Hand-over note after the visit to the van outfitter

The customer fits out vans for police bomb squads and wants a wheeled, remote-controlled bomb disposal robot with an arm and a gripper. It goes up to a suspect object while the officers stay back. They would take 40 a year. Van, ramp and console are theirs.

- **Access:** it must pass an 800 mm doorway, be at most 1.4 m long, and stand under 1.5 m high when folded for the van. Target mass is 150 kg. It climbs the van's 20 degree ramp, drives at 2.5 km/h and turns on the spot on dry asphalt.
- **Handling:** lift 10 kg at 1.8 m from the robot's centre, in any direction, and pick objects off the floor ahead. Objects are up to 220 mm wide. If power fails, the load must stay where it is.
- **Their tools:** the squads own tools with an ISO 9409-1-50-4-M6 flange. They also want places for two disruptors of their own, with 30 mm barrels, 3.3 kg each and a recoil of 20 N s. No single fault may fire one.
- **Sight and control:** the operator needs to see the way ahead, the gripper, and the scene from above. Control is by radio, with a cable as back-up. There must be a stop button on the robot.
- **Duty:** two hours of mixed work, recharged overnight by the van's 24 V charger. It works in rain and mud and is hosed down afterwards.
- **Recovery and service:** two officers must be able to push a dead robot home. The outfitter services it with hand tools.

Cost aim: 30,000 euros to build, with little money for tooling.

We are a small builder of special machines. We have milling, turning, welding, sheet metal work and an assembly bay. Regular suppliers offer castings, forgings, extrusions, plastic and rubber moulding, printed parts, gear cutting, tube bending, composites, coatings and electronics.

The designer's answer:

**What the doorway and the far load demand**

The doorway limits width, and the load at 1.8 m wants more of it. I take 720 mm over the tyres, which leaves 40 mm a side.

Reach adds up as follows. The shoulder lies 90 mm ahead of the turret's axis. A 650 mm lower arm leaning 40 degrees forward adds 418 mm. A level forearm drawn out to 900 mm and a claw of 408 mm to the grip bring it to 1,816 mm.

In that pose 10 kg puts 169 N m on the shoulder. With the arm's own estimated masses it is about 450 N m.

**Six tyres, two motors**

Four wheels would be simpler, but skid turning rules them out. With 171 kg on axles 862 mm apart and a friction of 0.65, each side needs 161 N m, all of the drive's peak of 160. A middle axle that carries half the weight brings this to 80 N m. So there are six 390 mm tyres on axles 431 mm apart, the middle pair at 1.4 bar and the others at 0.7.

Six wheel motors would cost four more motors and their controllers. Instead, one 450 W worm gear motor a side gives 39 N m. A chain on 13 and 26 teeth doubles that to 78 N m, say 75 after losses. The ramp takes 171 × 9.81 × sin 20° × 0.195 / 2 = 56 N m a side, plus rolling drag. Motor speed of 75 rpm becomes 37.5 rpm, or 2.76 km/h.

The motor drives the front axle, and two more chains pass the drive rearward. This needs only two chain planes, 99 and 127 mm from the middle. A third, 28 mm further in, would run through the motors' gearboxes, which stand 8 mm apart and reach out to 80 mm.

A cross pin drives each hub. Pull the six pins and the wheels turn freely.

**A hull folded from sheet**

A cast hull needs patterns that 40 a year won't repay, and a tube frame with panels has many seams to seal. The tub is one folded 5 mm sheet of 5052 aluminium, 320 mm wide, with welded end plates, bulkheads and deck. Axle housings bolt on from outside. A welded 6 mm doubler backs each front housing, where two chains pull the same way.

Two 12 V, 45 Ah lead batteries in series suit the 24 V charger and weigh 29 kg. Lithium at 100 Wh/kg would weigh about 11 kg, but the cost aim decides for lead, which also serves as counterweight at the rear. Its bay has two vents of 8 cm² each.

**Turning and raising the arm**

A crossed roller bearing carries the turret. Its motor gives 50 N m, and 20 teeth on 80 make that 200. The stretched, loaded arm on a 15 degree slope is estimated to need 125.

A rotary gearbox at the shoulder would need to hold 450 N m and carry a brake. Bought linear actuators with self-locking screws do both. At the forward end their lever is only 60 mm, so one of 6 kN gives 360 N m and fails. Two give 720.

A third, equal actuator moves the elbow. Its shortest lever is 55.7 mm, which gives 334 N m against about 290 from the drawn-out forearm with its load. After losses it is rated at 305, just 5% above an estimate, so the forearm must be weighed before release and a stronger actuator chosen if it needs more. Longer tail lugs alone won't do, as the elbow already takes the whole stroke.

**A forearm that draws in**

A fixed 900 mm forearm would overhang the folded robot. The inner tube, 100 × 80 mm, slides 300 mm inside one of 120 × 100 mm. Acetal pads 6.8 mm thick fill a 7 mm gap. Fully out, the middles of front and rear pads are still 123 mm apart. Load and claw put about 136 N m on them, or 1.1 kN on the rear pad, before the inner tube's own weight. The upper and lower pads are therefore 100 mm wide and reach the inner tube's side walls. The 1.5 kN actuator lies inside, out of the mud.

**Wrist and claw that hold without current**

Single-start worms with a lead angle of 4.8 degrees hold pitch, roll and jaws. At 31% efficiency the pitch stage could give 10 × 38 × 0.31 = 118 N m. It is rated at 75, a current limit holds its peak to 90, and the load and claw need about 60. Two friction limiters slip at 110 N m together, so a knock puts about 110 / 0.038 = 2,900 N on the pitch wheel's teeth. Their root stress is still to be worked out.

One worm turns both jaw wheels, and links keep the fingers parallel. The pads open to 251 mm. At each jaw 45 N m on a 150 mm link gives 300 N of grip. The roll shaft ends in the squads' standard flange, so the claw can come off for their tools.

**Sideways, the track runs out**

With the arm abeam at 1.8 m, load and arm turn about 36 kg m over the tyre line, and hull and wheels hold against it with about 38. That is no margin. Outriggers would add mass and must be set down under remote control, so I leave them out. Load pins under the shoulder actuators, a tilt sensor and the joint sensors feed a limiter instead. Once programmed, it is to stop any move that would leave less than 10 degrees to tipping. Abeam, that allows 10 kg at 1.1 m.

**Stopping, seeing and firing**

The stop button on the front deck drops the drives' contactor and the brakes, while video stays on. Cameras look from the deck, above the claw, under the mast's cap and from a pan and tilt head on the mast.

Each disruptor barrel slides in two bushes, and its clamp floats between polyurethane buffers. The recoil is (20 N s)² / (2 × 3.3 kg), or about 60 J. Firing needs an arming key, an arming relay and the line's own relay.

**Cables across moving joints**

Slip rings cross the turret and the wrist roll. Looms pass shoulder, elbow and pitch in clipped loops, and the extension in a rolling bend inside the tube. Two sockets on the lower arm let forearm and wrist come off with their wiring.

**Made without tooling**

Plates and sheets are laser-cut, and folded where needed. The tubes of the lower arm and the forearm's outer tube are sawn and welded, then reamed after the last weld so that distortion doesn't shift the pivots. Gear housings are milled from 6061, with their bores in one piece. Shafts and pins are turned and ground. Covers with odd shapes are sintered from nylon powder, which needs no mould. Bearings, chains, wheels, worm wheels, actuators and motors are bought.

**Building and servicing it**

The hull is welded and coated first. Tail fittings, chain shoes and axles follow, then motors, chains and the slewing base. Next come batteries and electronics, lids and wheels. The turret, lower arm, forearm, mast and wrist go on last. Batteries lift out through the rear hatch, and a belly hatch opens on the middle sprockets.

**Check against the brief**

- Width: met, 720 mm with the turret straight ahead. Slewed 30 degrees, the camera head can pass the tyre line.
- Length: met, 1,252 mm. Folded height: met, about 1,364 mm.
- Mass: missed, about 171 kg by estimate against 150. Wheels with axles (43 kg) and lead batteries weigh most. Lithium batteries would save 29 − 11 = 18 kg and leave about 153, but they cost more and take away counterweight, so the limiter would allow less reach abeam and may narrow the 45 degrees off ahead and astern within which it allows 10 kg at 1.8 m. Does the buyer want them on these terms, or will he take 171 kg?
- Ramp and speed: met, 75 N m rated against 56 plus drag, and 2.76 km/h.
- Turning on the spot: met for short spells, since 80 N m is above the rated 75.
- 10 kg at 1.8 m: met on level ground ahead, astern and up to 45 degrees off, where load and arm turn 36 − 49 × (1 − cos 45°) = 22 kg m over the tyre line against 38. To leave 10 degrees there, the centre of mass must lie under 0.50 m, which weighing must confirm. Missed abeam, where the limit is 1.1 m. Will the buyer let the robot first turn on the spot, until the load lies within 45 degrees of ahead or astern, or must it get outriggers and their extra mass? The model that follows has neither outriggers nor lithium batteries yet, and its release waits for the buyer's answers on both. The limiter's program is still to be written and tested. Held by friction alone, the load needs a coefficient of 98 / (2 × 300) = 0.16 at the pads; to be tested on wet objects.
- Floor pick-up: met, about 1.2 m ahead of the turret's axis. Object width: met, 251 mm.
- Holding without power: screws, worms and the turret's brake do it; to be tested under vibration.
- Tool flange: met. Disruptor places: provided; recoil and firing safety to be tested. The buffer's last 6 kN, 110 mm above the elbow's axis, makes 660 N m for an instant against the actuator's 334; the forearm's inertia must be reckoned in, and the buffers softened if need be. A fault analysis must show that no single fault fires one.
- Sight and stop button: met, by four cameras and the deck's button. Radio: fitted, but the buyer must name the range to test. Cable: 100 m on a hand drum beside the console, as the brief names no distance. A screened pair and two 75 ohm coaxes fill the socket's seven pins, and a snap hook on the rear grab bar keeps the cable's pull off the socket. Drum, cable and hook aren't in the model yet. Its plug at the far end waits for the buyer to name his console's socket; drag and picture over the full length are to be tested.
- Two hours' work: to be tested. Drained in two hours, a lead battery gives about 70% of its 45 Ah, a mean of 16 A. Recharging: met overnight, with most of the charge back after about four hours at 24 V and 12 A.
- Rain and hosing: to be tested.
- Pushing home: to be tested with the pins pulled.
- Hand-tool service: met for claw, looms, batteries and chains.
- Cost: not costed; parts and hours have yet to be priced against the 30,000 euros. Two wheel motors, lead batteries, bought actuators and tool-free making serve it.

There is no suspension, so rough ground is left to the soft tyres. When many axes run at once, they are slowed to spare the fuses.

design.py (build123d, millimetres) builds the pieces and their assembly, and ends with product, the parts list, where each made piece names the folder of its shop programs. Part 1 of 6:

FILE: design.py
"""Six-wheeled bomb disposal robot: chain-driven hull, turret, telescopic arm, parallel claw and camera mast."""

import math
from collections import defaultdict
from functools import cache

from build123d import *


X, Y, Z = Vector(1, 0, 0), Vector(0, 1, 0), Vector(0, 0, 1)
SIDES = (-1, 1)

# Fits and threads
RUN, SLIP, PRESS, WELD_GAP, END_PLAY, WELD_PLAY = 0.06, 0.04, 0.045, 0.2, 0.2, 0.5
PITCH = {3: 0.5, 4: 0.7, 5: 0.8, 6: 1, 8: 1.25, 10: 1.5, 16: 2}
CLEAR = {3: 3.4, 4: 4.5, 5: 5.5, 6: 6.6, 8: 9, 10: 11}
SUNK_HEAD = {3: 6.72, 6: 13.44, 8: 17.92}  # ISO 10642
DOWEL_D, DOWEL_L = 6, 12  # ISO 8734
DOWEL_SLOT = (6.1, 7)  # width and length
CIRCLIP = {8: (7.6, 0.8, 1.5, 3.2), 12: (11.5, 1, 1.8, 3.3), 16: (15.2, 1, 2.2, 3.7), 20: (19, 1.2, 2.6, 4), 25: (23.9, 1.2, 3, 4.4)}  # DIN 471: groove, thickness, width, lug
KEY = {5: (5, 3, 2.3), 6: (6, 3.5, 2.8), 8: (7, 4, 3.3)}  # DIN 6885 by width: height, depth in the shaft, depth in the hub
BUSH_PRESS, RING_PRESS = 0.06, 0.02  # bushes, and N7 seats of outer rings, in aluminium
BEARING = {6205: (25, 52, 15), 4205: (25, 52, 18), 6004: (20, 42, 12), 7002: (15, 32, 9)}

# Wheels
TYRE_D, TYRE_W, TRACK = 390, 150, 570
KNOB_H, KNOB_ROWS = 9, 18
RIM_D, RIM_W, RIM_LIP_D, RIM_DISC_T = 203, 112, 224, 3  # 8 inch rim
WHEEL_PCD, WHEEL_PILOT, RIM_WELL_D, VALVE_AT = 100, 60, 180, 12
AXLE_Z = TYRE_D / 2

# Chains, ISO 606 08B-1
CHAIN_PITCH, ROLLER_D, LINK_HALF = 12.7, 8.51, 5.9
MOTOR_TEETH, DRIVEN_TEETH, AXLE_TEETH = 13, 26, 20
AXLE_PITCH = 431  # 0.8 under 34 pitches; a shoe takes up the slack
MOTOR_CENTRES = 230.3
SPROCKET_L, MOTOR_SPROCKET_L, TOOTH_W = 28, 22, 7.2
AXLE_Y = {"front": -AXLE_PITCH, "middle": 0, "rear": AXLE_PITCH}

# Hull
HULL_L, HULL_W, FLOOR_Z, DECK_Z = 1040, 320, 120, 340
HULL_T, HULL_R, PLATE_T, LID_T, GASKET_T = 5, 6, 6, 3, 2
FOAM_T, GASKET_W = 3, 5.5  # foam gaskets are drawn at their free thickness; a frame round each stops the screws at GASKET_T
HATCH_W, HATCH_L, HATCH_R, HATCH_Y, LID_LAP = 260, 330, 8, 330, 20
LID_Z = DECK_Z + GASKET_T + LID_T
LID_SCREWS = [(s * 143, y) for s in SIDES for y in (-150, -50, 50, 150)] + [(x, s * 178) for s in SIDES for x in (-50, 50)]
BULKHEAD_Y, BULKHEAD_T, CABLE_WAY = (-144, 86), 3, (136, 310)
PANEL_W, PANEL_H, PANEL_Z, PANEL_T = 290, 146, 212, 4
PANEL_WINDOW, WINDOW_R, CONTROLLER_Z = (160, 100), 6, 225
PANEL_SCREWS = [(s * 130, z) for s in SIDES for z in (186, 264)]
CONTROLLER_SCREWS = [(x, s * 37) for s in SIDES for x in (-60, 0, 60)]
BAR_L, BAR_OUT, BAR_T, BAR_Z, BAR_FEET = 220, 46, 20, 298, 196
REAR_BAR_Z = 318
COWL_Z, COWL_T, COWL_R, COWL_HALF, COWL_Y = 410, 2, 3, 250, (-226, -167)
COWL_SLOPE, WING_SLOPE, COWL_DROP, COWL_FOOT = 62, 55, 78, (240, 24)
COWL_SCREWS = [(x, -277) for x in (-100, 0, 100)]
STOP_AT, STOP_BOX, STOP_H, STOP_FOOT = (-94, -332), 50, 60, 7  # behind the parked claw, clear of it as it closes, rolls, slews or reaches out
STOP_SCREWS = [(0, s * 33) for s in SIDES]
DRIVE_CAMERA, DRIVE_CAMERA_Y, DRIVE_CAMERA_RISE = (120, 70, 64), -372, 42
CAMERA_FEET = [(s * 40, 0) for s in SIDES]
CAMERA_LEAD_Y, GLAND_RISE = -312, 0.8  # the gland squeezes a seal of 1
ISOLATOR_AT, KEY_SWITCH_AT, ARMING_AT, SOCKETS_AT = (126, 255), (-126, 255), (-132, 296), [(-130, 205), (130, 185)]
VENTS_AT, VENT_D = [(0, 185), (0, 305)], 40  # low inlet and high outlet, 8 cm2 each; IEC 62485-2 asks 6
GROMMET_HOLE, GLAND_HOLE, SOCKET_HOLE, CLINCH_HOLE = 25, 12.2, 16.2, {4: 5.4, 5: 6.4, 6: 8.7, 8: 10.5}
BELLY, BELLY_Y = (230, 150), -20  # the way to the middle sprockets and the slew motor
BELLY_SCREWS = [(s * x, BELLY_Y + t * y) for s in SIDES for t in SIDES for x, y in ((125, 45), (55, 85))]

# Stub axles, measured outward from the hull's side
# At the peak of 160 N m a front axle's two chains pull 6 kN: 8.1 kN on its double-row inner bearing (static rating 14.6), and 112 MPa of bending.
AXLE_D, AXLE_END, AXLE_TIP = 25, -68, 143
INNER_BEARING, OUTER_BEARING, SLEEVE_L, SUPPORT_RING_T, HOUSING_L = -27, 55, 12, 2, 80
DOUBLER = (150, 120)  # spreads that pull over the hull's side
HOUSING_SPIGOT, HOUSING_PCD, HOUSING_FLANGE = 62, 84, 12
HUB_START, HUB_FACE, HUB_END, HUB_NOSE = 82, 115, 139, 40
DRIVE_PIN_D, DRIVE_PIN_AT, COTTER_D, COTTER_AT = 10, 129, 2, HUB_NOSE + 1.1
OUTER_SPROCKET = INNER_BEARING - SUPPORT_RING_T
INNER_SPROCKET = OUTER_SPROCKET - TOOTH_W
OUTER_CHAIN_X = HULL_W / 2 + INNER_SPROCKET + TOOTH_W / 2
INNER_CHAIN_X = OUTER_CHAIN_X - SPROCKET_L
AXLE_CLIP = INNER_SPROCKET - SPROCKET_L - 0.3
AXLE_KEY = (OUTER_SPROCKET - (SPROCKET_L + TOOTH_W) / 2, 32)  # middle, length

# Drive motors, batteries and electronics
MOTOR_X, MOTOR_Z, BRACKET_T, BRACKET_TOP = 80, 205, 4, 266
MOTOR_Y = -AXLE_PITCH + math.sqrt(MOTOR_CENTRES**2 - (MOTOR_Z - AXLE_Z) ** 2)
MOTOR_SCREWS = [(s * 36, z) for s in SIDES for z in (-42, 30)]
MOTOR_SHAFT_END = INNER_CHAIN_X + TOOTH_W / 2 - MOTOR_X
BRACKET_Y, BRACKET_FEET = (-400, -150), [(x, y) for y in (-385, -275, -165) for x in (18, 58)]
TAKE_UP = 6  # the travel of a motor bracket
SLOT_COVER = ((6, 70), BRACKET_Y, 3)
SHOE_D, SHOE_W, SHOE_BORE, SHOE_Z, SHOE_TRAVEL = 36, 20, 22, 240.9, 35  # its travel takes up 12 mm of chain
SHOE_COVER = (36, 2 * SHOE_TRAVEL + 26, 3)
SHOES_AT = {"Short shoe post": (OUTER_CHAIN_X, -AXLE_PITCH / 2), "Long shoe post": (INNER_CHAIN_X, AXLE_PITCH / 2)}
BATTERY, BATTERY_Y, BATTERY_POSTS = (165, 197, 170), (194.5, 393), (55, 65)
CRADLE_T, CRADLE_H, CRADLE_L, STRAP_SCREWS, STRAP_T = 2, 174.5, 400, 196, 4
CRADLE_Y = sum(BATTERY_Y) / 2
STRAP_Z = FLOOR_Z + HULL_T + CRADLE_H
BUFFER, BUFFER_Z = (80, 22.5, 10), (143, 260)
FUSE_SCREWS = 84
TRAY, TRAY_Y, MOUNT_H = (240, 250, 2), -295, 10
TRAY_Z = BRACKET_TOP + MOUNT_H
TRAY_MOUNTS = [(s * 108, y) for s in SIDES for y in (-385, -185)]
MAIN_BOARD, MAIN_BOARD_AT = (150, 200), (-22, -290)
BOARD_T, BOARD_RISE = 1.6, 10
BOARD_HOLES = [(s * 65, y) for s in SIDES for y in (-95, 0, 95)]
CONTACTOR_AT, CONTACTOR_SCREWS, CONTACTOR_H, CONTACTOR_STUDS = (88, -300), 64, 30, 28
BRANCH_FUSES, BRANCH_FUSE_SCREW = {"Branch fuse 5 A": 1, "Branch fuse 30 A": -1}, 58  # the side of the contactor that each is on

# Turret
SLEW_POSE = -30
SEAT_D, SEAT_T, SEAT_PCD, SEAT_RECESS = 270, 10, 236, 2
SLEW_BORE, SLEW_OD, SLEW_W, SLEW_INNER_PCD, SLEW_OUTER_PCD = 80, 165, 22, 97, 148
SLEW_MODULE, GEAR_TEETH, PINION_TEETH, BACKLASH = 2, 80, 20, 0.15
SLEW_CENTRES = SLEW_MODULE * (GEAR_TEETH + PINION_TEETH) / 2
GEAR_Z = DECK_Z + SEAT_T - SEAT_RECESS + SLEW_W
GEAR_FACE, PINION_FACE, PINION_RISE, PINION_BORE = (2, 28), (17, 45), 14, 16
JOURNAL_D, JOURNAL_BUSH = 25, (28, 8)
PORTAL_H, PORTAL_LEG, PORTAL_SCREWS, PORTAL_SINK = 58, 15, 63, 6.5
SLEW_MOTOR_PCD, SLEW_MOTOR_PILOT, RING_PCD, GUARD_PCD = 52, 32, 57, 244
SLEW_MOTOR_D, RING_L, ROTOR_RISE = 72, 66, 2
TURRET_Z, TURRET_T, TURRET_PILOT = 415, 10, 60
TURRET_TOP = TURRET_Z + TURRET_T

# Lower arm: z along it, y to the rear
SHOULDER_Y, SHOULDER_Z, LOWER_L, LEAN = -90, 485, 650, 25
MEMBER, MEMBER_X, MEMBER_OVER, TUBE_T = (40, 80), 90, 34, 3
ARM_HALF, BOSS_D, PIN_D, BUSH_D, BUSH_L, BUSH_FLANGE = 115, 40, 20, 25, 20, 2
CHEEK_X, CHEEK_T, CHEEK_SCREWS = ARM_HALF + BUSH_FLANGE + END_PLAY, 15, (-120, -60, -5, 50)
CHEEK_DOWELS, CAP_T = (-90, 22), 5
BAR_AT, BAR_D, RAM_X = 490, 36, 175
RAM_FOOT = (25, 460)  # so high that the shut rams' gear cases slew over the cowl
RAM_SHUT, RAM_STROKE, EYE_W, EYE_D, STUB_DEPTH = 395, 200, 28, 16, 45
BAR_HALF = RAM_X - EYE_W / 2 - END_PLAY
LUG_X, LUG_T = EYE_W / 2 + WELD_PLAY, 6
CLEVIS_GRIP = 2 * (LUG_X + LUG_T + WELD_PLAY)
CLEVIS_SCREWS, CLEVIS_BASE = 56, 9
KEEPER_L, KEEPER_T, LOAD_SOCKET, LOAD_PLUG_HOLE = 22, 3, 30, 16  # the shoulder rams stand on load pins
ELBOW_RAM_FOOT, TIE, TIE_AT = (20, 151), 40, 105
TIE_VENT = 3  # in the tie's underside, as welds shut both its ends
BRIDGE_AT = (17, 455)
WEB_W, WEB_Z, WEB_T = 208, (55, 450), 3
WEB_Y = -MEMBER[1] / 2 - WEB_T
ARM_BOARD, ARM_BOARD_AT = (150, 200), 255
WEB_GLANDS, WEB_SOCKETS, WEB_SOCKET_D, WEB_SOCKET_H = [(-17, 395), (14, 395)], [(-52, 390), (52, 390)], 20, 18
COVER_W, COVER_Z, COVER_H = 176, (105, 440), 54
COVER_SCREWS = [(s * 24, z) for s in SIDES for z in (122, 423)]
COVER_WALL, COVER_SEAL, BREATHER_AT = 2.5, 6, (50, 138)
TRUNK_D, TRUNK_RISE, COVER_NOTCH, ENTRY_SQUEEZE = 6, 6, (14, 12), 0.7  # the trunk enters through a grommet that the cover squeezes

# Forearm: z along it, y up
ELBOW_POSE, FORE_L, REACH = 51, 600, 300
OUTER, OUTER_Z, INNER, INNER_START = (120, 100), (-28, 530), (100, 80), 66
FORE_BOSS_HALF = 63
NOTCH = (110, 34)  # width and end of the opening for the elbow actuator's rod and the cables
TAIL = (10, -114)  # the elbow actuator's pin: the elbow takes its whole stroke, so that its end switches guard both ends
PUSHER_FOOT, PUSHER_PIN_D, PUSHER_GRIP = (-20, 48), 12, OUTER[0] + 2 * WELD_PLAY
PAD, PAD_SCREWS, REAR_PAD_AT, FRONT_PAD_AT = (50, 40, 6.8), 30, 86, 509
PEG_D, PEG_L = 10, 2.8
WIDE_PAD = 100  # above and below, where the load must reach the side walls
TOP_W, TOP_Z, TOP_TAPER = 208, (70, 495), 465
TOP_Y = OUTER[1] / 2 + PLATE_T
RADIO, RADIO_AT, ANTENNA_X, ANTENNA_L = (160, 110, 34), 135, 49, 165
RADIO_SCREWS = [(s * 89, t * 40) for s in SIDES for t in SIDES]
RADIO_SOCKETS, RADIO_GUARD = (-8, 16), (15, 102, 25)
RADIO_LEAD, FIRING_SOCKET_AT = (40, 48), 42

# Mounts for two disruptors, whose barrels clear lamp bar and radio; none is fitted
# A barrel slides in two bushes, and its clamp floats between two buffers. A recoil of 20 N s on 3.3 kg is 60 J: 23 mm of travel, and 6 kN at its end.
TOOL_D, TOOL_AT, TOOL_RISE = 30, (74, 372), 54
TOOL_BUSH_D, TOOL_SPIGOT, TOOL_CLAMP_L, TOOL_CLAMP_LUG = 34, 4, 45, 30
TOOL_CLAMP_SCREWS, TOOL_SCREW_SEAT = [(22, y) for y in (-14, 0, 14)], 13
RECOIL_L, REBOUND_L, RECOIL_BORE, TOOL_PRELOAD = 80, 30, 33, 1
RISER_W, RISER_T, RISER_R = 50, 16, 9
RISER_GAP = RECOIL_L + TOOL_CLAMP_L + REBOUND_L - 2 * TOOL_PRELOAD
RISER_SCREWS, RISER_DOWELS = ([(x, s * (RISER_GAP + RISER_T) / 2) for s in SIDES] for x in (0, -15))

# Worm stages of wrist and jaws
WORM_MODULE, WORM_D, WORM_BACKLASH = 2, 24, 0.25  # lead angle 4.8 degrees
WHEEL_TEETH, PITCH_TEETH = 26, 38  # roll and jaws; wrist pitch
WORM_CENTRES, PITCH_CENTRES = ((WORM_MODULE * count + WORM_D) // 2 for count in (WHEEL_TEETH, PITCH_TEETH))
WORM_LEAD = math.pi * WORM_MODULE
WORM_THREAD, WORM_HALF, WORM_SET_SCREW = 15, 38, 14
PITCH_NEAR, PITCH_FAR = 50, 35  # from the mesh to the pitch worm's ends
WORM_SEAT, WORM_SHIM, SEAL_D = BEARING[7002][1], 0.8, 25  # H7: the outer rings slide, so that the shim sets the end play
WORM_CAP_D, WORM_CAP_T, WORM_CAP_PCD, WORM_CAP_SEAT, WORM_CAP_BORE = 46, 4, 40, 2, 26
WHEEL_W, WHEEL_HUB, SHAFT_D, FLATS = 16, 26, 20, 14
FLATS_TOLERANCE = 0.02  # of each flat, so that the jaw shafts go into their broached links
KEY_TURN = 90 / WHEEL_TEETH  # the keyway is a quarter tooth off the marked tooth, so that two like wheels on one worm hold the jaws symmetric
BOX_HALF, BOX_ROOF = 28, 23
BOX_TOP, PITCH_TOP = WORM_CENTRES + BOX_ROOF, PITCH_CENTRES + BOX_ROOF
BOX_BORE, PITCH_BORE = (WORM_MODULE * (count + 3) for count in (WHEEL_TEETH, PITCH_TEETH))
BOX_COVER_T, COVER_RIM, ROLL_RING_PCD, ROLL_RING_SOCKET = 6, 9, 50, 39
BOX_SCREWS = [(s * 18, t * 21) for s in SIDES for t in SIDES]
FLANGE_T, FLANGE_SCREWS = 8, [(s * 22, t * 17.5) for s in SIDES for t in SIDES]
GEAR_MOTOR_D, GEAR_MOTOR_L, GEAR_MOTOR_PCD = 42, 82, 35
PITCH_MOTOR_L, PITCH_ENCODER, SMALL_ENCODER = 99, (32, 30), (22, 7)
PLUG_T, PLUG_FACE, WRIST_LEAD_X, WRIST_LEAD_D = 17, FORE_L - PITCH_NEAR, 39.5, 10
PLUG_SCREWS = [(s * X, t * 14 * Y) for s in SIDES for t in SIDES] + [(s * Y, t * 35 * X) for s in SIDES for t in SIDES]  # wall, offset

# Wrist and claw: z along the claw, y forward
WRIST_DROP, WRIST_POSE, ROLL_AT = 38, LEAN + ELBOW_POSE, 133
HOOP_TOP, HOOP_T, HOOP_R, HOOP_W, WRIST_CHEEK_T = 82, 5, 10, 64, 8
WRIST_CHEEK_X, WRIST_CHEEK_W = BOX_TOP + HOOP_T, 56
# Each cheek is gripped between the linings of a torque limiter. The two slip at 110 N m, which is 2.9 kN on the wheel's teeth
LIMITER_D, LIMITER_BUSH, LIMITER_THREAD, LIMITER_ENDS, LIMITER_NUT_L = 50, 36, 30, (-10, 25), 16
LIMITER_KEY_AT, PITCH_SHAFT_END = WRIST_CHEEK_X + sum(LIMITER_ENDS) / 2 - 2, WRIST_CHEEK_X + LIMITER_ENDS[1] - END_PLAY
INCLINOMETER, INCLINOMETER_AT, INCLINOMETER_SCREWS = (16, 22, 10), (42, -8), [(0, s * 15) for s in SIDES]  # finds the claw's pitch after a slip
ROLL_FLANGE, BEARING_FACE = (35, 44), WHEEL_HUB / 2 + BEARING[6004][2]
ROLL_CLIP = BEARING_FACE + 0.1
CLAW_PCD, CLAW_PILOT, CLAW_FLANGE_D = 50, 31.5, 63  # ISO 9409-1-50-4-M6
FLANGE_DOWEL = (CLAW_PCD / 2, 0)
ADAPTER_T, ADAPTER_SPIGOT, ADAPTER_BORE, ADAPTER_GROOVE = 8, 4, 12, (8, 4.5)
ADAPTER_SCREWS, ADAPTER_DOWELS = [(s * 58, t * 13) for s in SIDES for t in SIDES], [(s * 44, 0) for s in SIDES]
PALM_HALF, PALM_T, PALM_TOP, PALM_SLOT = 78, 48, 43, (26.4, 61)
PALM_COVER_SCREWS = (-34.5, 34)
LINK_L, LINK_T, JAW_OPEN, KNUCKLE = 150, 6, 42, (30, -20)
LINK_Y = PALM_T / 2 + BUSH_FLANGE + END_PLAY
KNUCKLE_D, KNUCKLE_END_D, KNUCKLE_HALF, KNUCKLE_R = 12, 8, LINK_Y - 0.5, 0.6
FINGER_L, FINGER_T, FINGER_R, FINGER_BACK = 105, 20, 10, 20
JAW_PLATE, JAW_NOTCH, JAW_SCREWS = (88, 14, 50), (36, 10), 62  # the notch keeps a pipe from swinging
JAW_PLATE_AT = (JAW_PLATE[1] - FINGER_R, 0, FINGER_L - JAW_PLATE[0] / 2)
GRIP_PAD_L, NOTCH_PAD_L, GRIP_PAD_T = 25, 15, 3
JAW_SHUT = math.degrees(math.asin((FINGER_R + GRIP_PAD_T - WORM_CENTRES) / LINK_L))
GRIP = round(JAW_OPEN - JAW_SHUT, 1)

# Mast and camera head
MAST_D, MAST_WALL, MAST_FOOT, MAST_LEAN, MAST_BRACKET_T = 30, 2, (147, 408), 18, 10
MAST_L, MAST_R, MAST_TOP_L, MAST_CLAMPS = 301, 125, 51, (25, 195)
CLAMP, CLAMP_SCREWS, CLAMP_SLIT = (56, 20, 39), 42, 2
MAST_CAP_T, PAN_X, PAN_W, PAN_H, PAN_ROOF = 4, (-84, 28), 52, 34, 4
MAST_CAP_HOLE = 20.5
PAN_SCREWS = [(x, s * 21.5) for s in SIDES for x in (-26, 22)]
HEAD_MOTOR_SCREWS = [(x, s * 10) for s in SIDES for x in (-23, 10)]
MAST_CAMERA, MAST_CAMERA_X = (38, 44, 48), -52
MAST_CAMERA_SCREWS = [(0, s * 12) for s in SIDES]
HEAD_SHAFT_D, HEAD_SHAFT_BORE, HEAD_SHAFT_L, HEAD_HUB_T, HEAD_HUB_PCD, HEAD_GAP = 10, 7, 17.5, 9, 22, 2.5
HEAD_W, HEAD_R, HEAD_TOP, HEAD_WALL, LENS_Z, HEAD_WINDOW, HOOD_L = 96, 34, 60, 3, 25, 32, 7
YOKE_T, YOKE_W, TILT_RISE = 4, 36, 51
YOKE_X = HEAD_W / 2 + HEAD_GAP
HEAD_LID_SCREWS = [(s * 27, z) for s in SIDES for z in (-6, 48)]
HEAD_CAMERA_SCREWS, HEAD_CLIP_X = [(s * 15, -17.5) for s in SIDES], -14  # a clip under the camera holds the loom on the tilt axis


# Terminal studs (unit, foot, axis, lugs on it) and cable holders
POST_Z, LUG_THICKNESS = FLOOR_Z + HULL_T + CRADLE_T + BATTERY[2] + 5, 1.5
CONTROLLER_STUDS = {"right plus": -58, "right minus": -38, "left plus": -18, "left minus": 2, "minus": 30, "plus": 56}
STUDS = {
    **{f"front {pole}": ("Battery-1", (s * BATTERY_POSTS[0], BATTERY_Y[0] + BATTERY_POSTS[1], POST_Z), Z, 2 if pole == "minus" else 1) for s, pole in zip(SIDES, ("plus", "minus"))},
    **{f"rear {pole}": ("Battery-2", (s * BATTERY_POSTS[0], BATTERY_Y[1] - BATTERY_POSTS[1], POST_Z), Z, 1) for s, pole in zip(SIDES, ("minus", "plus"))},
    **{f"fuse {way}": ("Fuse holder-1", (s * 25, BATTERY_Y[1], STRAP_Z + STRAP_T + 12), Z, 1) for s, way in zip(SIDES, ("in", "out"))},
    **{f"isolator {way}": ("Isolator-1", (ISOLATOR_AT[0] + s * 11, HULL_L / 2 - PLATE_T - 26, ISOLATOR_AT[1]), -Y, 1) for s, way in zip(SIDES, ("in", "out"))},
    **{f"contactor {way}": ("Contactor-1", (CONTACTOR_AT[0], CONTACTOR_AT[1] - s * CONTACTOR_STUDS / 2, TRAY_Z + TRAY[2] + CONTACTOR_H), Z, 2) for s, way in zip(SIDES, ("in", "out"))},
    **{name: ("Drive controller-1", (x, 30 - HULL_L / 2 - GASKET_T, CONTROLLER_Z + 10), Y, 2 if name == "minus" else 1) for name, x in CONTROLLER_STUDS.items()},
}
CLIP_REACH, TIE_MOUNT_H, SADDLE_REACH, TRUNK_CLIP_AT = 14, 4.5, 9, 92
WEB_NUTS = [*COVER_SCREWS, (CLIP_REACH, TRUNK_CLIP_AT)]

# The boards' plugs: family, place, and the net on each pin
# A screen has the pin after its cores, and carries no supply current.
ARM_SUPPLY = ["VB", "VB", "GND", "GND", "VL", "BUS_A", "BUS_B", "VF"]
TRUNK = [*ARM_SUPPLY, "GND", "+12V", "DRIVE_VIDEO", "GND", "VIDEO", "GND", "AUDIO", "GND"]
ANGLE_BUS = ["+5V", "GND", "ANGLE_A", "ANGLE_B"]
SERVO = {name: [f"{name}_A", f"{name}_B", f"{name}_POT", "+5V", "GND"] for name in ("RIGHT", "LEFT", "ELBOW", "REACH", "PAN", "TILT")}
MAIN_PLUGS = {
    "J1": ("XT60", (42, -86), ["GND", "VM"]),
    "J2": ("XH", (-15, -92), ["HULL_A", "HULL_B", "GND"]),
    "J3": ("XH", (-40, -92), ["BRAKE_FEED", "BRAKES"]),
    "J4": ("XH", (18, -92), ["BRAKE_FEED", "BRAKES"]),
    "J5": ("Micro-Fit", (-66, -22), ["ARMED", "RUN", "VA", "STOP_SHUT"]),
    "J6": ("XH", (47, 88), ["CAMERA_12V", "CAMERA_GND", "DRIVE_VIDEO", "DRIVE_SCREEN", "VA", "DRIVE_LAMPS"]),
    "J7": ("Mini-Fit", (18, 84), ["SLEW_A", "SLEW_B", "BRAKE_FEED", "SLEW_BRAKE", "+5V", "GND", "HULL_A", "HULL_B"]),
    "J8": ("Mini-Fit", (-34, 84), [*ARM_SUPPLY, "CAMERA_GND", "CAMERA_12V", *SERVO["RIGHT"], "RIGHT_LOAD", "LEFT_LOAD", *SERVO["LEFT"][:3]]),
    "J9": ("Micro-Fit", (-62, 14), ["TETHER_A", "TETHER_B", "TETHER_GND", "TETHER_VIDEO", "TETHER_GND", "TETHER_AUDIO", "TETHER_GND", "BATTERY", "VL", "ARMED", "VF", "VF_FEED"]),
    "J10": ("Mini-Fit", (48, 10), ["BATTERY", "RUN", "COIL_LOW"]),
    "J11": ("Micro-Fit", (-24, 34), ["DRIVE_VIDEO", "DRIVE_SCREEN", "VIDEO", "VIDEO_SCREEN", "AUDIO", "AUDIO_SCREEN"]),
}
ARM_PLUGS = {
    "J1": ("Mini-Fit", (0, -88), TRUNK),
    "J2": ("Mini-Fit", (-22, 82), SERVO["ELBOW"]),
    "J3": ("Micro-Fit", (6, 82), [*SERVO["PAN"], *SERVO["TILT"], "+12V", "GND", "HEAD_VIDEO", "GND", "ZOOM_TX", "ZOOM_RX", "+12V", "GND", "MAST_VIDEO", "GND"]),
    "J4": ("Mini-Fit", (49, 82), [*SERVO["REACH"], "RADIO_12V", "GND", "RADIO_A", "RADIO_B", "RADIO_VIDEO", "GND", "AUDIO", "GND", "FIRE_1", "BACK_1", "GND", "FIRE_2", "BACK_2", "GND"]),
    "J5": ("Micro-Fit", (-52, 82), ["PITCH_A", "PITCH_B", *ANGLE_BUS, "ROLL_A", "ROLL_B", "JAW_A", "JAW_B", "+12V", "GND", "CLAW_VIDEO", "GND", "AUDIO", "GND", "VA", "CLAW_LAMPS"]),
}


# ---------------------------------------------------------------- Features


def sin(degrees):
    return math.sin(math.radians(degrees))


def cos(degrees):
    return math.cos(math.radians(degrees))


def at(point, z=Z, x=None):
    return Location(Plane(origin=point, x_dir=x, z_dir=z))


def circle(pcd, count, start=0, z=0):
    """Points on a bolt circle."""
    return [(pcd / 2 * cos(start + 360 * k / count), pcd / 2 * sin(start + 360 * k / count), z) for k in range(count)]


def level(spots, z):
    return [(x, y, z) for x, y in spots]


def outline(*corners):
    """A sketch through corners (x, y) or (x, y, radius)."""
    with BuildSketch() as sketch:
        with BuildLine():
            Polyline(*[corner[:2] for corner in corners], close=True)
        make_face()
        for x, y, radius in (corner for corner in corners if len(corner) == 3):
            fillet(sketch.vertices().sort_by_distance((x, y, 0))[0], radius)
    return sketch.sketch


def lever(start, r0, end, r1):
    """A sketch round two circles."""
    a, b = Vector(*start), Vector(*end)
    along = (b - a).normalized()
    left, right = (along.rotate(Axis.Z, s * math.degrees(math.acos((r0 - r1) / (b - a).length))) for s in SIDES)
    with BuildSketch() as sketch:
        with BuildLine():
            Line(a + left * r0, b + left * r1)
            ThreePointArc(b + left * r1, b + along * r1, b + right * r1)
            Line(b + right * r1, a + right * r0)
            ThreePointArc(a + right * r0, a - along * r0, a + left * r0)
        make_face()
    return sketch.sketch


def folded(points, thickness, radius):
    """The section of a bent sheet; the metal lies to the left of the line through points."""
    points = [Vector(*p) for p in points]
    ways = [(b - a).normalized() for a, b in zip(points, points[1:])]
    near, far = [], []
    for point, before, after in zip(points, [ways[0], *ways], [*ways, ways[-1]]):
        other = point + Z.cross(before + after) * (thickness / (1 + before.dot(after)))
        turn = before.cross(after).Z
        radii = [(), ()] if abs(turn) < 1e-6 else [(radius + thickness,), (radius,)][:: 1 if turn > 0 else -1]
        near.append((point.X, point.Y, *radii[0]))
        far.append((other.X, other.Y, *radii[1]))
    return outline(*near, *far[::-1])


def slab(sketch, plane, start, end, mode=Mode.ADD):
    """Extrudes a sketch between two heights above a plane."""
    extrude(plane.offset(start) * sketch, amount=end - start, dir=plane.z_dir, mode=mode)


def turned(*corners, mode=Mode.ADD):
    """Revolves corners (diameter, z) or (diameter, z, chamfer) about z."""
    spots, points = [Vector(c[0] / 2, c[1]) for c in corners], []
    for k, (corner, spot) in enumerate(zip(corners, spots)):
        neighbours = (spots[k - 1], spots[(k + 1) % len(spots)])
        points += [spot + (n - spot).normalized() * corner[2] for n in neighbours] if len(corner) == 3 else [spot]
    revolve(Plane.XZ * outline(*[(p.X, p.Y) for p in points]), axis=Axis.Z, mode=mode)


def inside_corners(shaft, d, z):
    """Where a diameter meets the shoulders at plus and minus z."""
    return [edge for edge in shaft.edges().filter_by(GeomType.CIRCLE) if math.isclose(edge.radius, d / 2) and math.isclose(abs(edge.center().Z), z)]


def block(xs, ys, zs, radius=0, about=Axis.Z, mode=Mode.ADD):
    """A box between limits (one number: a centred size), with its edges along one axis rounded."""
    (x0, x1), (y0, y1), (z0, z1) = (sorted(v) if isinstance(v, tuple) else (-v / 2, v / 2) for v in (xs, ys, zs))
    box = Solid.make_box(x1 - x0, y1 - y0, z1 - z0, Plane((x0, y0, z0)))
    add(box.fillet(radius, box.edges().filter_by(about) if about else box.edges()) if radius else box, mode=mode)


def rod(d, spots, way, length, mode=Mode.ADD):
    add([Solid.make_cylinder(d / 2, length, Plane(origin=spot, z_dir=way)) for spot in spots], mode=mode)


def drill(d, spots, way, depth):
    rod(d, spots, way, depth, Mode.SUBTRACT)


def sink(d, spots, way, hole):
    """A 90 degree countersink or lead-in at the mouth of a hole."""
    add([Solid.make_cone(d / 2, hole / 2, (d - hole) / 2, Plane(origin=spot, z_dir=way)) for spot in spots], mode=Mode.SUBTRACT)


def seat(d, spots, way, depth):
    """A fitted bore with its lead-in."""
    drill(d, spots, way, depth)
    sink(d + 1, spots, way, d)


def dowel_slot(spots, way, along, depth):
    """Where a round fit already locates a piece, a further dowel stands in a slot that points at that fit."""
    with BuildSketch() as slot:
        SlotOverall(*DOWEL_SLOT[::-1])
    for point in spots:
        slab(slot.sketch, Plane(point, along, way), 0, depth, Mode.SUBTRACT)


def tap(m, spots, way, depth):
    """Blind tapped holes, drilled three pitches past the thread."""
    drill(round(m - PITCH[m] + 0.01, 1), spots, way, depth + 3 * PITCH[m])
    drill(m, spots, way, depth)


def key_seat(d, width, middle, length):
    """A keyway on the +x side of a shaft along z."""
    with BuildSketch() as slot:
        with Locations((0, middle)):
            SlotOverall(length, width, rotation=90)
    slab(slot.sketch, Plane.YZ, d / 2 - KEY[width][1], d, Mode.SUBTRACT)


def keyway(d, width, zs, turn=0):
    """A broached keyway on the +x side of a bore along z."""
    add(Solid.make_box(d / 2 + KEY[width][2], width, zs[1] - zs[0], Plane((0, -width / 2, zs[0]))).rotate(Axis.Z, turn), mode=Mode.SUBTRACT)


def groove(d, face, way):
    """A DIN 471 groove that starts at face and runs along z in the direction way."""
    root, thickness = CIRCLIP[d][:2]
    far = face + way * (thickness + 0.1)
    turned((root, face), (d + 2, face), (d + 2, far), (root, far), mode=Mode.SUBTRACT)


def flange(edge, half, angle, sketch, thickness, radius):
    """Bends a flange off a sheet. edge: a plane on the sheet's underside, x along the edge and y outward. Returns the flange's plane."""
    hinge = Axis(edge.origin + edge.z_dir * (thickness + radius if angle > 0 else -radius), edge.x_dir * math.copysign(1, angle))
    revolve(edge * (Plane.XZ * outline((-half, 0), (half, 0), (half, thickness), (-half, thickness))), axis=hinge, revolution_arc=abs(angle))
    swing = Axis((0, 0, 0), hinge.direction)
    plane = Plane(hinge.position + (edge.origin - hinge.position).rotate(swing, abs(angle)), edge.x_dir, edge.z_dir.rotate(swing, abs(angle)))
    slab(sketch, plane, 0, thickness)
    return plane


def teeth(module, count, backlash, helix=0):
    """The section of an involute gear of 20 degrees, with a tooth on +x."""
    pitch = module * count / 2 / cos(helix)
    pressure = math.atan(math.tan(math.radians(20)) / cos(helix))
    base, root, tip = pitch * math.cos(pressure), pitch - 1.25 * module, pitch + module
    low = max(base, root)

    def flank(r, side, middle):
        roll = math.acos(base / max(r, base))
        half = math.pi / 2 / count - backlash / 2 / pitch + math.tan(pressure) - pressure - math.tan(roll) + roll
        return Vector(r, 0).rotate(Axis.Z, middle + side * math.degrees(half))

    edges, step = [], 360 / count
    for middle in (k * step for k in range(count)):
        for side in SIDES:
            edges.append(Edge.make_three_point_arc(*[flank(r, side, middle) for r in (low, (low + tip) / 2, tip)]))
            if root < base:
                edges.append(Edge.make_line(flank(root, side, middle), flank(base, side, middle)))
        edges.append(Edge.make_three_point_arc(flank(tip, -1, middle), Vector(tip, 0).rotate(Axis.Z, middle), flank(tip, 1, middle)))
        edges.append(Edge.make_line(flank(root, 1, middle), flank(root, -1, middle + step)))
    return Face(Wire(edges))


# ---------------------------------------------------------------- Frames of the links, as the robot stands

WORLD = Location()
TURRET = Rot(0, 0, SLEW_POSE)
LOWER = TURRET * Pos(0, SHOULDER_Y, SHOULDER_Z) * Rot(-LEAN, 0, 0)
FORE = LOWER * Pos(0, 0, LOWER_L) * Rot(180 - ELBOW_POSE, 0, 0)
WRIST = FORE * Pos(0, -WRIST_DROP, FORE_L) * Rot(WRIST_POSE, 0, 0)
PITCH_BOX = FORE * at((0, -WRIST_DROP, FORE_L), X, -Z)  # a worm box: z along the wheel's shaft, x toward the motor
ROLL_BOX = WRIST * at((0, 0, ROLL_AT), -Z, Y)
BRIDGE = LOWER * at((0, *BRIDGE_AT), -Y, X)
LAMP_SEAT = FORE * at((0, PITCH_TOP - WRIST_DROP, FORE_L - BOX_SCREWS[-1][0]), Y, X)
PALM = WRIST * Pos(0, 0, ROLL_AT + ROLL_FLANGE[1] + ADAPTER_T + PALM_TOP)
MAST = LOWER * Pos(MAST_FOOT[0], MEMBER[1] / 2 + MAST_BRACKET_T + CLAMP[2] / 2, MAST_FOOT[1]) * Rot(0, MAST_LEAN, 0)


def spot(frame, *point):
    return (frame * Pos(*point)).position


def toward(frame, way):
    return spot(frame, *way) - frame.position


MAST_WAY = toward(MAST, Z)
MAST_BEND = MAST_WAY.get_angle(Z)  # the bend that stands the head upright
MAST_TUBE = at(MAST.position, MAST_WAY, Z - MAST_WAY * MAST_WAY.Z)
PAN = Pos(spot(MAST_TUBE, MAST_R * (1 - cos(MAST_BEND)), 0, MAST_L + MAST_R * sin(MAST_BEND)) + Z * MAST_TOP_L) * TURRET
YOKE = PAN * Pos(0, 0, MAST_CAP_T + PAN_H + HEAD_GAP + HEAD_HUB_T)
HEAD = YOKE * Pos(0, 0, YOKE_T + TILT_RISE)
FRONT_VIEW = Plane((0, 0, 0), X, -Y)  # x and z as they are, heights toward -y


# ---------------------------------------------------------------- Hull


def make_tub():
    half, high = HULL_W / 2, DECK_Z - PLATE_T - FLOOR_Z
    with BuildPart() as tub:
        slab(folded([(-half, high), (-half, 0), (half, 0), (half, high)], HULL_T, HULL_R), FRONT_VIEW, -HULL_L / 2, HULL_L / 2)
        for y in AXLE_Y.values():
            drill(HOUSING_SPIGOT + 0.4, [(-half, y, AXLE_Z - FLOOR_Z)], X, HULL_W)
            drill(CLINCH_HOLE[8], [(-half, y + u, AXLE_Z - FLOOR_Z + v) for u, v, _ in circle(HOUSING_PCD, 4, 45)], X, HULL_W)
        with BuildSketch():  # the motor brackets slide to tension their chains
            with Locations([(s * x, y) for s in SIDES for x, y in BRACKET_FEET]):
                SlotCenterToCenter(TAKE_UP, CLEAR[6], rotation=90)
        extrude(amount=HULL_T, mode=Mode.SUBTRACT)
        with BuildSketch() as slots:  # the shoes slide down to tension the axle chains
            with Locations([(y, SHOE_Z - SHOE_TRAVEL / 2 - FLOOR_Z) for _, y in SHOES_AT.values()]):
                SlotCenterToCenter(SHOE_TRAVEL, CLEAR[10], rotation=90)
        slab(slots.sketch, Plane.YZ, -half, half, Mode.SUBTRACT)
        with Locations((0, BELLY_Y)):
            block(*BELLY, (0, HULL_T), 12, mode=Mode.SUBTRACT)
        drill(CLINCH_HOLE[5], level(BELLY_SCREWS, 0), Z, HULL_T)
    return tub.part


def make_belly_plate():
    with BuildPart() as plate:
        with Locations((0, BELLY_Y)):
            block(BELLY[0] + 2 * LID_LAP, BELLY[1] + 2 * LID_LAP, (0, LID_T), 20)
        drill(CLEAR[5], level(BELLY_SCREWS, 0), Z, LID_T)
    return plate.part


def cross_wall(thickness):
    """A plate that fills the tub, with y up from the axles' height."""
    half, low, high = HULL_W / 2 - HULL_T, FLOOR_Z + HULL_T - AXLE_Z, DECK_Z - PLATE_T - AXLE_Z
    slab(outline((-half, low, HULL_R + 1), (half, low, HULL_R + 1), (half, high), (-half, high)), Plane.XY, 0, thickness)


def on_wall(spots):
    return [(x, z - AXLE_Z, 0) for x, z in spots]


def make_nose_plate():
    with BuildPart() as plate:
        cross_wall(PLATE_T)
        with Locations((0, CONTROLLER_Z - AXLE_Z)):
            block(*PANEL_WINDOW, (0, PLATE_T), WINDOW_R, mode=Mode.SUBTRACT)
        drill(6, on_wall(PANEL_SCREWS), Z, PLATE_T)
        drill(CLEAR[8], on_wall([(s * BAR_FEET / 2, BAR_Z) for s in SIDES]), Z, PLATE_T)
    return plate.part


def make_tail_plate():
    with BuildPart() as plate:
        cross_wall(PLATE_T)
        drill(22.3, on_wall([ISOLATOR_AT, KEY_SWITCH_AT, ARMING_AT]), Z, PLATE_T)
        drill(SOCKET_HOLE, on_wall(SOCKETS_AT), Z, PLATE_T)
        drill(VENT_D + 0.4, on_wall(VENTS_AT), Z, PLATE_T)
        drill(CLEAR[8], on_wall([(s * BAR_FEET / 2, REAR_BAR_Z) for s in SIDES]), Z, PLATE_T)
    return plate.part


def bulkhead_blank():
    cross_wall(BULKHEAD_T)
    for s in SIDES:
        block((s * (INNER_CHAIN_X - 15), s * (OUTER_CHAIN_X + 15)), 110, (0, BULKHEAD_T), 6, mode=Mode.SUBTRACT)
    drill(GROMMET_HOLE, on_wall([(s * CABLE_WAY[0], CABLE_WAY[1]) for s in SIDES]), Z, BULKHEAD_T)


def make_bulkhead():
    with BuildPart() as plate:
        bulkhead_blank()
        block(110, (-35, 75), (0, BULKHEAD_T), 25, mode=Mode.SUBTRACT)
    return plate.part


def make_battery_bulkhead():
    """Shut above the chains, with its grommets puttied, so that the batteries' gas rises to the outlet"""
    with BuildPart() as plate:
        bulkhead_blank()
    return plate.part


def make_deck():
    with BuildPart() as deck:
        with BuildSketch():
            Rectangle(HULL_W, HULL_L)
            with Locations((0, -HATCH_Y), (0, HATCH_Y)):
                RectangleRounded(HATCH_W, HATCH_L, HATCH_R, mode=Mode.SUBTRACT)
            Circle(SLEW_OD / 2, mode=Mode.SUBTRACT)
            with Locations((0, -SLEW_CENTRES)):
                Circle(SLEW_MOTOR_D / 2 + 2, mode=Mode.SUBTRACT)
        extrude(amount=PLATE_T)
        drill(5, [(x, y + s * HATCH_Y, 0) for s in SIDES for x, y in LID_SCREWS], Z, PLATE_T)
        drill(6, circle(SEAT_PCD, 8, 22.5), Z, PLATE_T)
    return deck.part


def gasket_room(width, length, radius, play=0.4, mode=Mode.SUBTRACT):
    """What the gasket round an opening takes up."""
    margin = GASKET_W + play
    block(width + 2 * margin, length + 2 * margin, (0, FOAM_T), radius + margin, mode=mode)


def foam_gasket(width, length, radius):
    with BuildPart() as gasket:
        gasket_room(width, length, radius, 0, Mode.ADD)
        block(width, length, (0, FOAM_T), radius, mode=Mode.SUBTRACT)
    return gasket.part


def hatch_cover(thickness):
    block(HATCH_W + 2 * LID_LAP, HATCH_L + 2 * LID_LAP, (0, thickness), 14)
    drill(CLEAR[5], level(LID_SCREWS, 0), Z, thickness)


def make_lid_gasket():
    return foam_gasket(HATCH_W, HATCH_L, HATCH_R)


def make_lid_frame():
    with BuildPart() as frame:
        hatch_cover(GASKET_T)
        gasket_room(HATCH_W, HATCH_L, HATCH_R)
    return frame.part


def make_rear_lid():
    with BuildPart() as lid:
        hatch_cover(LID_T)
    return lid.part


def lid_nuts():
    return COWL_SCREWS + [(x, DRIVE_CAMERA_Y + y) for x, y in CAMERA_FEET] + [(STOP_AT[0] + x, STOP_AT[1] + y) for x, y in STOP_SCREWS]


def make_front_lid():
    with BuildPart() as lid:
        hatch_cover(LID_T)
        with Locations((0, HATCH_Y)):
            drill(CLINCH_HOLE[5], level(lid_nuts(), 0), Z, LID_T)
            drill(GROMMET_HOLE, [(*STOP_AT, 0)], Z, LID_T)
            drill(GLAND_HOLE, [(0, CAMERA_LEAD_Y, 0)], Z, LID_T)  # for an M12 cable gland
    return lid.part


def panel_blank(thickness):
    with Locations((0, PANEL_Z - AXLE_Z)):
        block(PANEL_W, PANEL_H, (0, thickness), 10)
    drill(CLEAR[6], on_wall(PANEL_SCREWS), Z, thickness)


def make_end_panel():
    with BuildPart() as panel:
        panel_blank(PANEL_T)
        drill(CLEAR[5], on_wall([(x, CONTROLLER_Z + z) for x, z in CONTROLLER_SCREWS]), Z, PANEL_T)
    return panel.part


def make_panel_gasket():
    return foam_gasket(*PANEL_WINDOW, WINDOW_R)


def make_panel_frame():
    with BuildPart() as frame:
        panel_blank(GASKET_T)
        with Locations((0, CONTROLLER_Z - AXLE_Z)):
            gasket_room(*PANEL_WINDOW, WINDOW_R)
    return frame.part


def make_grab_bar():
    half, inner = BAR_L / 2, BAR_FEET - BAR_L / 2
    with BuildPart() as bar:
        slab(outline((-half, 0), (-inner, 0), (-inner, BAR_OUT - 16, 10), (inner, BAR_OUT - 16, 10), (inner, 0), (half, 0), (half, BAR_OUT, 16), (-half, BAR_OUT, 16)), Plane.XY, -BAR_T / 2, BAR_T / 2)
        tap(8, [(s * BAR_FEET / 2, 0, 0) for s in SIDES], Y, 17)
    return bar.part


def make_cowl():
    """Shields the turret from what the front tyres throw. The origin lies under the middle of its top."""
    deep, stand = (COWL_Y[1] - COWL_Y[0]) / 2, COWL_Z - COWL_T - LID_Z
    apron, wing = COWL_DROP / sin(COWL_SLOPE), COWL_DROP / sin(WING_SLOPE)
    wide, forward = COWL_HALF + wing * cos(WING_SLOPE), apron * cos(COWL_SLOPE)
    to_foot = (stand - (2 * COWL_R + COWL_T) * (1 - cos(COWL_SLOPE))) / sin(COWL_SLOPE)
    foot, hull = COWL_FOOT[0] / 2, HULL_W / 2 + 4
    half = [(COWL_HALF, 0), (wide, apron, 5), (hull, apron, 5), (hull, to_foot - 3, 2), (foot, to_foot - 3, 1), (foot, to_foot)]
    with BuildPart() as cowl:
        block(2 * COWL_HALF, 2 * deep, (0, COWL_T))
        front = flange(Plane((0, -deep, 0), -X, Z), COWL_HALF - 4, -COWL_SLOPE, outline((COWL_HALF - 4, 0), *half[1:], *[(-c[0], *c[1:]) for c in half[:0:-1]], (4 - COWL_HALF, 0)), COWL_T, COWL_R)
        flange(front.shift_origin(front.origin + front.y_dir * to_foot), foot, COWL_SLOPE, outline((-foot, 0), (foot, 0), (foot, COWL_FOOT[1], 5), (-foot, COWL_FOOT[1], 5)), COWL_T, COWL_R)
        flange(Plane((0, deep, 0), X, Z), COWL_HALF - 4, -90, outline((4 - COWL_HALF, 0), (COWL_HALF - 4, 0), (COWL_HALF - 4, stand - COWL_R, 5), (4 - COWL_HALF, stand - COWL_R, 5)), COWL_T, COWL_R)
        for s in SIDES:
            tip = outline((s * (4 - deep), 0), (s * (deep - 4), 0), (s * (deep + forward), wing, 5), (-s * deep, wing, 5))
            flange(Plane((s * COWL_HALF, 0, 0), -s * Y, Z), deep - 4, -WING_SLOPE, tip, COWL_T, COWL_R)
        drill(CLEAR[5], [(x, y - sum(COWL_Y) / 2, -stand) for x, y in COWL_SCREWS], Z, COWL_T)
    return cowl.part


def make_stop_pedestal():
    with BuildPart() as pedestal:
        block(STOP_BOX, STOP_BOX, (0, STOP_H), 10)
        fillet(pedestal.edges().group_by(Axis.Z)[-1], 3)
        block(24, STOP_BOX + 32, (0, STOP_FOOT), 8)
        block(STOP_BOX - 6, STOP_BOX - 6, (0, STOP_H - 3), 7, mode=Mode.SUBTRACT)
        drill(22.3, [(0, 0, STOP_H)], -Z, 3)
        drill(CLEAR[5], level(STOP_SCREWS, 0), Z, STOP_FOOT)
    return pedestal.part


def make_camera_cradle():
    half, top = DRIVE_CAMERA[0] / 2 + 2, DRIVE_CAMERA_RISE + 14
    with BuildPart() as cradle:
        slab(folded([(-half, top), (-half, 0), (half, 0), (half, top)], 2, 2), FRONT_VIEW, -20, 20)
        drill(CLEAR[5], level(CAMERA_FEET, 0), Z, 2)
        drill(CLEAR[5], [(-half, 0, DRIVE_CAMERA_RISE)], X, 2 * half)
    return cradle.part


def make_camera_hood():
    half, top = DRIVE_CAMERA[0] / 2 + 4, DRIVE_CAMERA[2] / 2 + 5
    with BuildPart() as hood:
        slab(folded([(half, -16), (half, top), (-half, top), (-half, -16)], 2, 2), FRONT_VIEW, -36, 48)
        slab(outline((-48, top), (-48, top - 10), (-20, -16, 6), (20, -16, 6), (36, top - 10), (36, top)), Plane.YZ, -half, half, Mode.INTERSECT)
        drill(CLEAR[5], [(-half, 0, 0)], X, 2 * half)
    return hood.part


# ---------------------------------------------------------------- Running gear


def make_bearing_housing():
    od, width = BEARING[6205][1] - RING_PRESS, BEARING[4205][2]
    with BuildPart() as housing:
        turned((od, INNER_BEARING, 0.8), (HOUSING_SPIGOT, INNER_BEARING, 1), (HOUSING_SPIGOT, 0), (102, 0, 0.5), (102, HOUSING_FLANGE, 1), (62, HOUSING_FLANGE), (62, HOUSING_L, 1), (od, HOUSING_L, 0.8),
               (od, OUTER_BEARING), (46, OUTER_BEARING), (46, INNER_BEARING + width), (od, INNER_BEARING + width))
        drill(CLEAR[8], circle(HOUSING_PCD, 4, 45), Z, HOUSING_FLANGE)
    return housing.part

def make_axle_doubler():
    with BuildPart() as plate:
        block(*DOUBLER, (0, PLATE_T), 30)
        drill(HOUSING_SPIGOT + 1, [(0, 0, 0)], Z, PLATE_T)
        drill(CLINCH_HOLE[8], circle(HOUSING_PCD, 4, 45), Z, PLATE_T)
    return plate.part


def make_axle():
    shoulder = INNER_BEARING + BEARING[4205][2]
    with BuildPart() as axle:
        turned((0, AXLE_END), (AXLE_D, AXLE_END, 0.8), (AXLE_D, shoulder), (30, shoulder), (30, OUTER_BEARING), (AXLE_D, OUTER_BEARING), (AXLE_D, HUB_START),
               (AXLE_D - RUN, HUB_START), (AXLE_D - RUN, AXLE_TIP, 0.8), (0, AXLE_TIP))
        groove(AXLE_D, AXLE_CLIP, -1)
        groove(AXLE_D, HUB_END + END_PLAY, 1)
        key_seat(AXLE_D, 8, *AXLE_KEY)
        drill(DRIVE_PIN_D, [(-AXLE_D / 2, 0, DRIVE_PIN_AT)], X, AXLE_D)
    return axle.part


def make_axle_sleeve():
    with BuildPart() as sleeve:
        turned((AXLE_D + SLIP, 0, 0.5), (35, 0, 1), (35, SLEEVE_L, 1), (AXLE_D + SLIP, SLEEVE_L, 0.5))
    return sleeve.part


def make_axle_spacer():
    with BuildPart() as spacer:
        turned((AXLE_D + SLIP, 0, 0.5), (42, 0, 0.5), (42, TOOTH_W, 0.5), (AXLE_D + SLIP, TOOTH_W, 0.5))
        keyway(AXLE_D, 8, (0, TOOTH_W))
    return spacer.part


def make_hub():
    """A cross pin drives it. With the six pins pulled, the hubs run on their greased axles and a dead robot can be pushed."""
    face, end, pilot = HUB_FACE - HUB_START, HUB_END - HUB_START, WHEEL_PILOT - 0.2
    with BuildPart() as hub:
        turned((AXLE_D, 0, 0.5), (42, 0, 1), (42, face - 12), (122, face - 12, 1), (122, face, 1), (pilot, face), (pilot, face + 4, 0.8), (HUB_NOSE, face + 4), (HUB_NOSE, end, 1), (AXLE_D, end, 0.5))
        drill(DRIVE_PIN_D, [(-HUB_NOSE / 2, 0, DRIVE_PIN_AT - HUB_START)], X, HUB_NOSE)
        drill(10, circle(WHEEL_PCD, 4, 45, face), -Z, 12)
    return hub.part


def motor_bracket(side):
    """Its top flange guards the chain and carries the tray. The origin is on the motor's shaft."""
    low, high = FLOOR_Z + HULL_T - MOTOR_Z, BRACKET_TOP - BRACKET_T - MOTOR_Z
    with BuildPart() as bracket:
        slab(folded([(6 - MOTOR_X, low), (BRACKET_T, low), (BRACKET_T, high), (40, high)], BRACKET_T, HULL_R), FRONT_VIEW, MOTOR_Y - BRACKET_Y[1], MOTOR_Y - BRACKET_Y[0])
        drill(40.4, [(0, 0, 0)], X, BRACKET_T)
        drill(CLEAR[8], [(0, y, z) for y, z in MOTOR_SCREWS], X, BRACKET_T)
        block((0, BRACKET_T), (-170, -70), (-45, 25), 15, Axis.X, Mode.SUBTRACT)
        drill(CLINCH_HOLE[6], [(x - MOTOR_X, y - MOTOR_Y, low) for x, y in BRACKET_FEET], Z, BRACKET_T)
        drill(4, [(x - MOTOR_X, y - MOTOR_Y, high) for x, y in TRAY_MOUNTS if x > 0], Z, BRACKET_T)
        if side < 0:
            mirror(about=Plane.YZ, mode=Mode.REPLACE)
    return bracket.part


def make_right_motor_bracket():
    return motor_bracket(-1)


def make_left_motor_bracket():
    return motor_bracket(1)


def make_slot_cover():
    """Lies under the floor, moves with its motor bracket and keeps the slots shut."""
    with BuildPart() as cover:
        block(*SLOT_COVER, 8)
        drill(CLEAR[6], level(BRACKET_FEET, -SLOT_COVER[2] / 2), Z, SLOT_COVER[2])
    return cover.part


def make_chain_shoe():
    with BuildPart() as shoe:
        turned((SHOE_BORE, 0, 0.5), (SHOE_D, 0, 1), (SHOE_D, SHOE_W, 1), (SHOE_BORE, SHOE_W, 0.5))
    return shoe.part


def shoe_reach(chain_x):
    return HULL_W / 2 - HULL_T - chain_x - SHOE_W / 2


def shoe_post(chain_x):
    """One screw, reached from outside, clamps it to the hull's side at any height in its slot."""
    foot, stem = shoe_reach(chain_x), SHOE_BORE + 0.08
    with BuildPart() as post:
        turned((0, 0), (SHOE_D - 2, 0, 0.5), (SHOE_D - 2, foot, 0.5), (stem, foot), (stem, foot + SHOE_W, 1), (0, foot + SHOE_W))
        tap(10, [(0, 0, 0)], Z, 20)
    return post.part


def make_short_shoe_post():
    return shoe_post(OUTER_CHAIN_X)


def make_long_shoe_post():
    return shoe_post(INNER_CHAIN_X)


def make_shoe_cover():
    with BuildPart() as cover:
        block(*SHOE_COVER[:2], (0, SHOE_COVER[2]), 12)
        drill(CLEAR[10], [(0, 0, 0)], Z, SHOE_COVER[2])
    return cover.part


def make_cradle_side():
    """The batteries stand on its foot; its wall and flange guard a rear chain. The origin lies between the batteries."""
    half, lip, top = BATTERY[0] / 2 + 1.5 + CRADLE_T, STRAP_SCREWS / 2 + 11, CRADLE_H - CRADLE_T
    with BuildPart() as side:
        slab(folded([(half - 40, 0), (half, 0), (half, top), (lip, top)], CRADLE_T, 2), FRONT_VIEW, -CRADLE_L / 2, CRADLE_L / 2)
        drill(CLINCH_HOLE[5], [(STRAP_SCREWS / 2, y - CRADLE_Y, top) for y in BATTERY_Y], Z, CRADLE_T)
        with Locations([(0, s * (AXLE_PITCH - CRADLE_Y), AXLE_Z - FLOOR_Z - HULL_T) for s in SIDES]):  # the rear sprockets go on through these windows
            block(2 * half, 92, 92, 30, Axis.X, Mode.SUBTRACT)
    return side.part


def make_battery_strap():
    with BuildPart() as strap:
        block(STRAP_SCREWS + 20, 36, (0, STRAP_T), 5)
        drill(CLEAR[5], [(s * STRAP_SCREWS / 2, 0, 0) for s in SIDES], Z, STRAP_T)
        drill(4, [(s * FUSE_SCREWS / 2, 0, 0) for s in SIDES], Z, STRAP_T)
    return strap.part
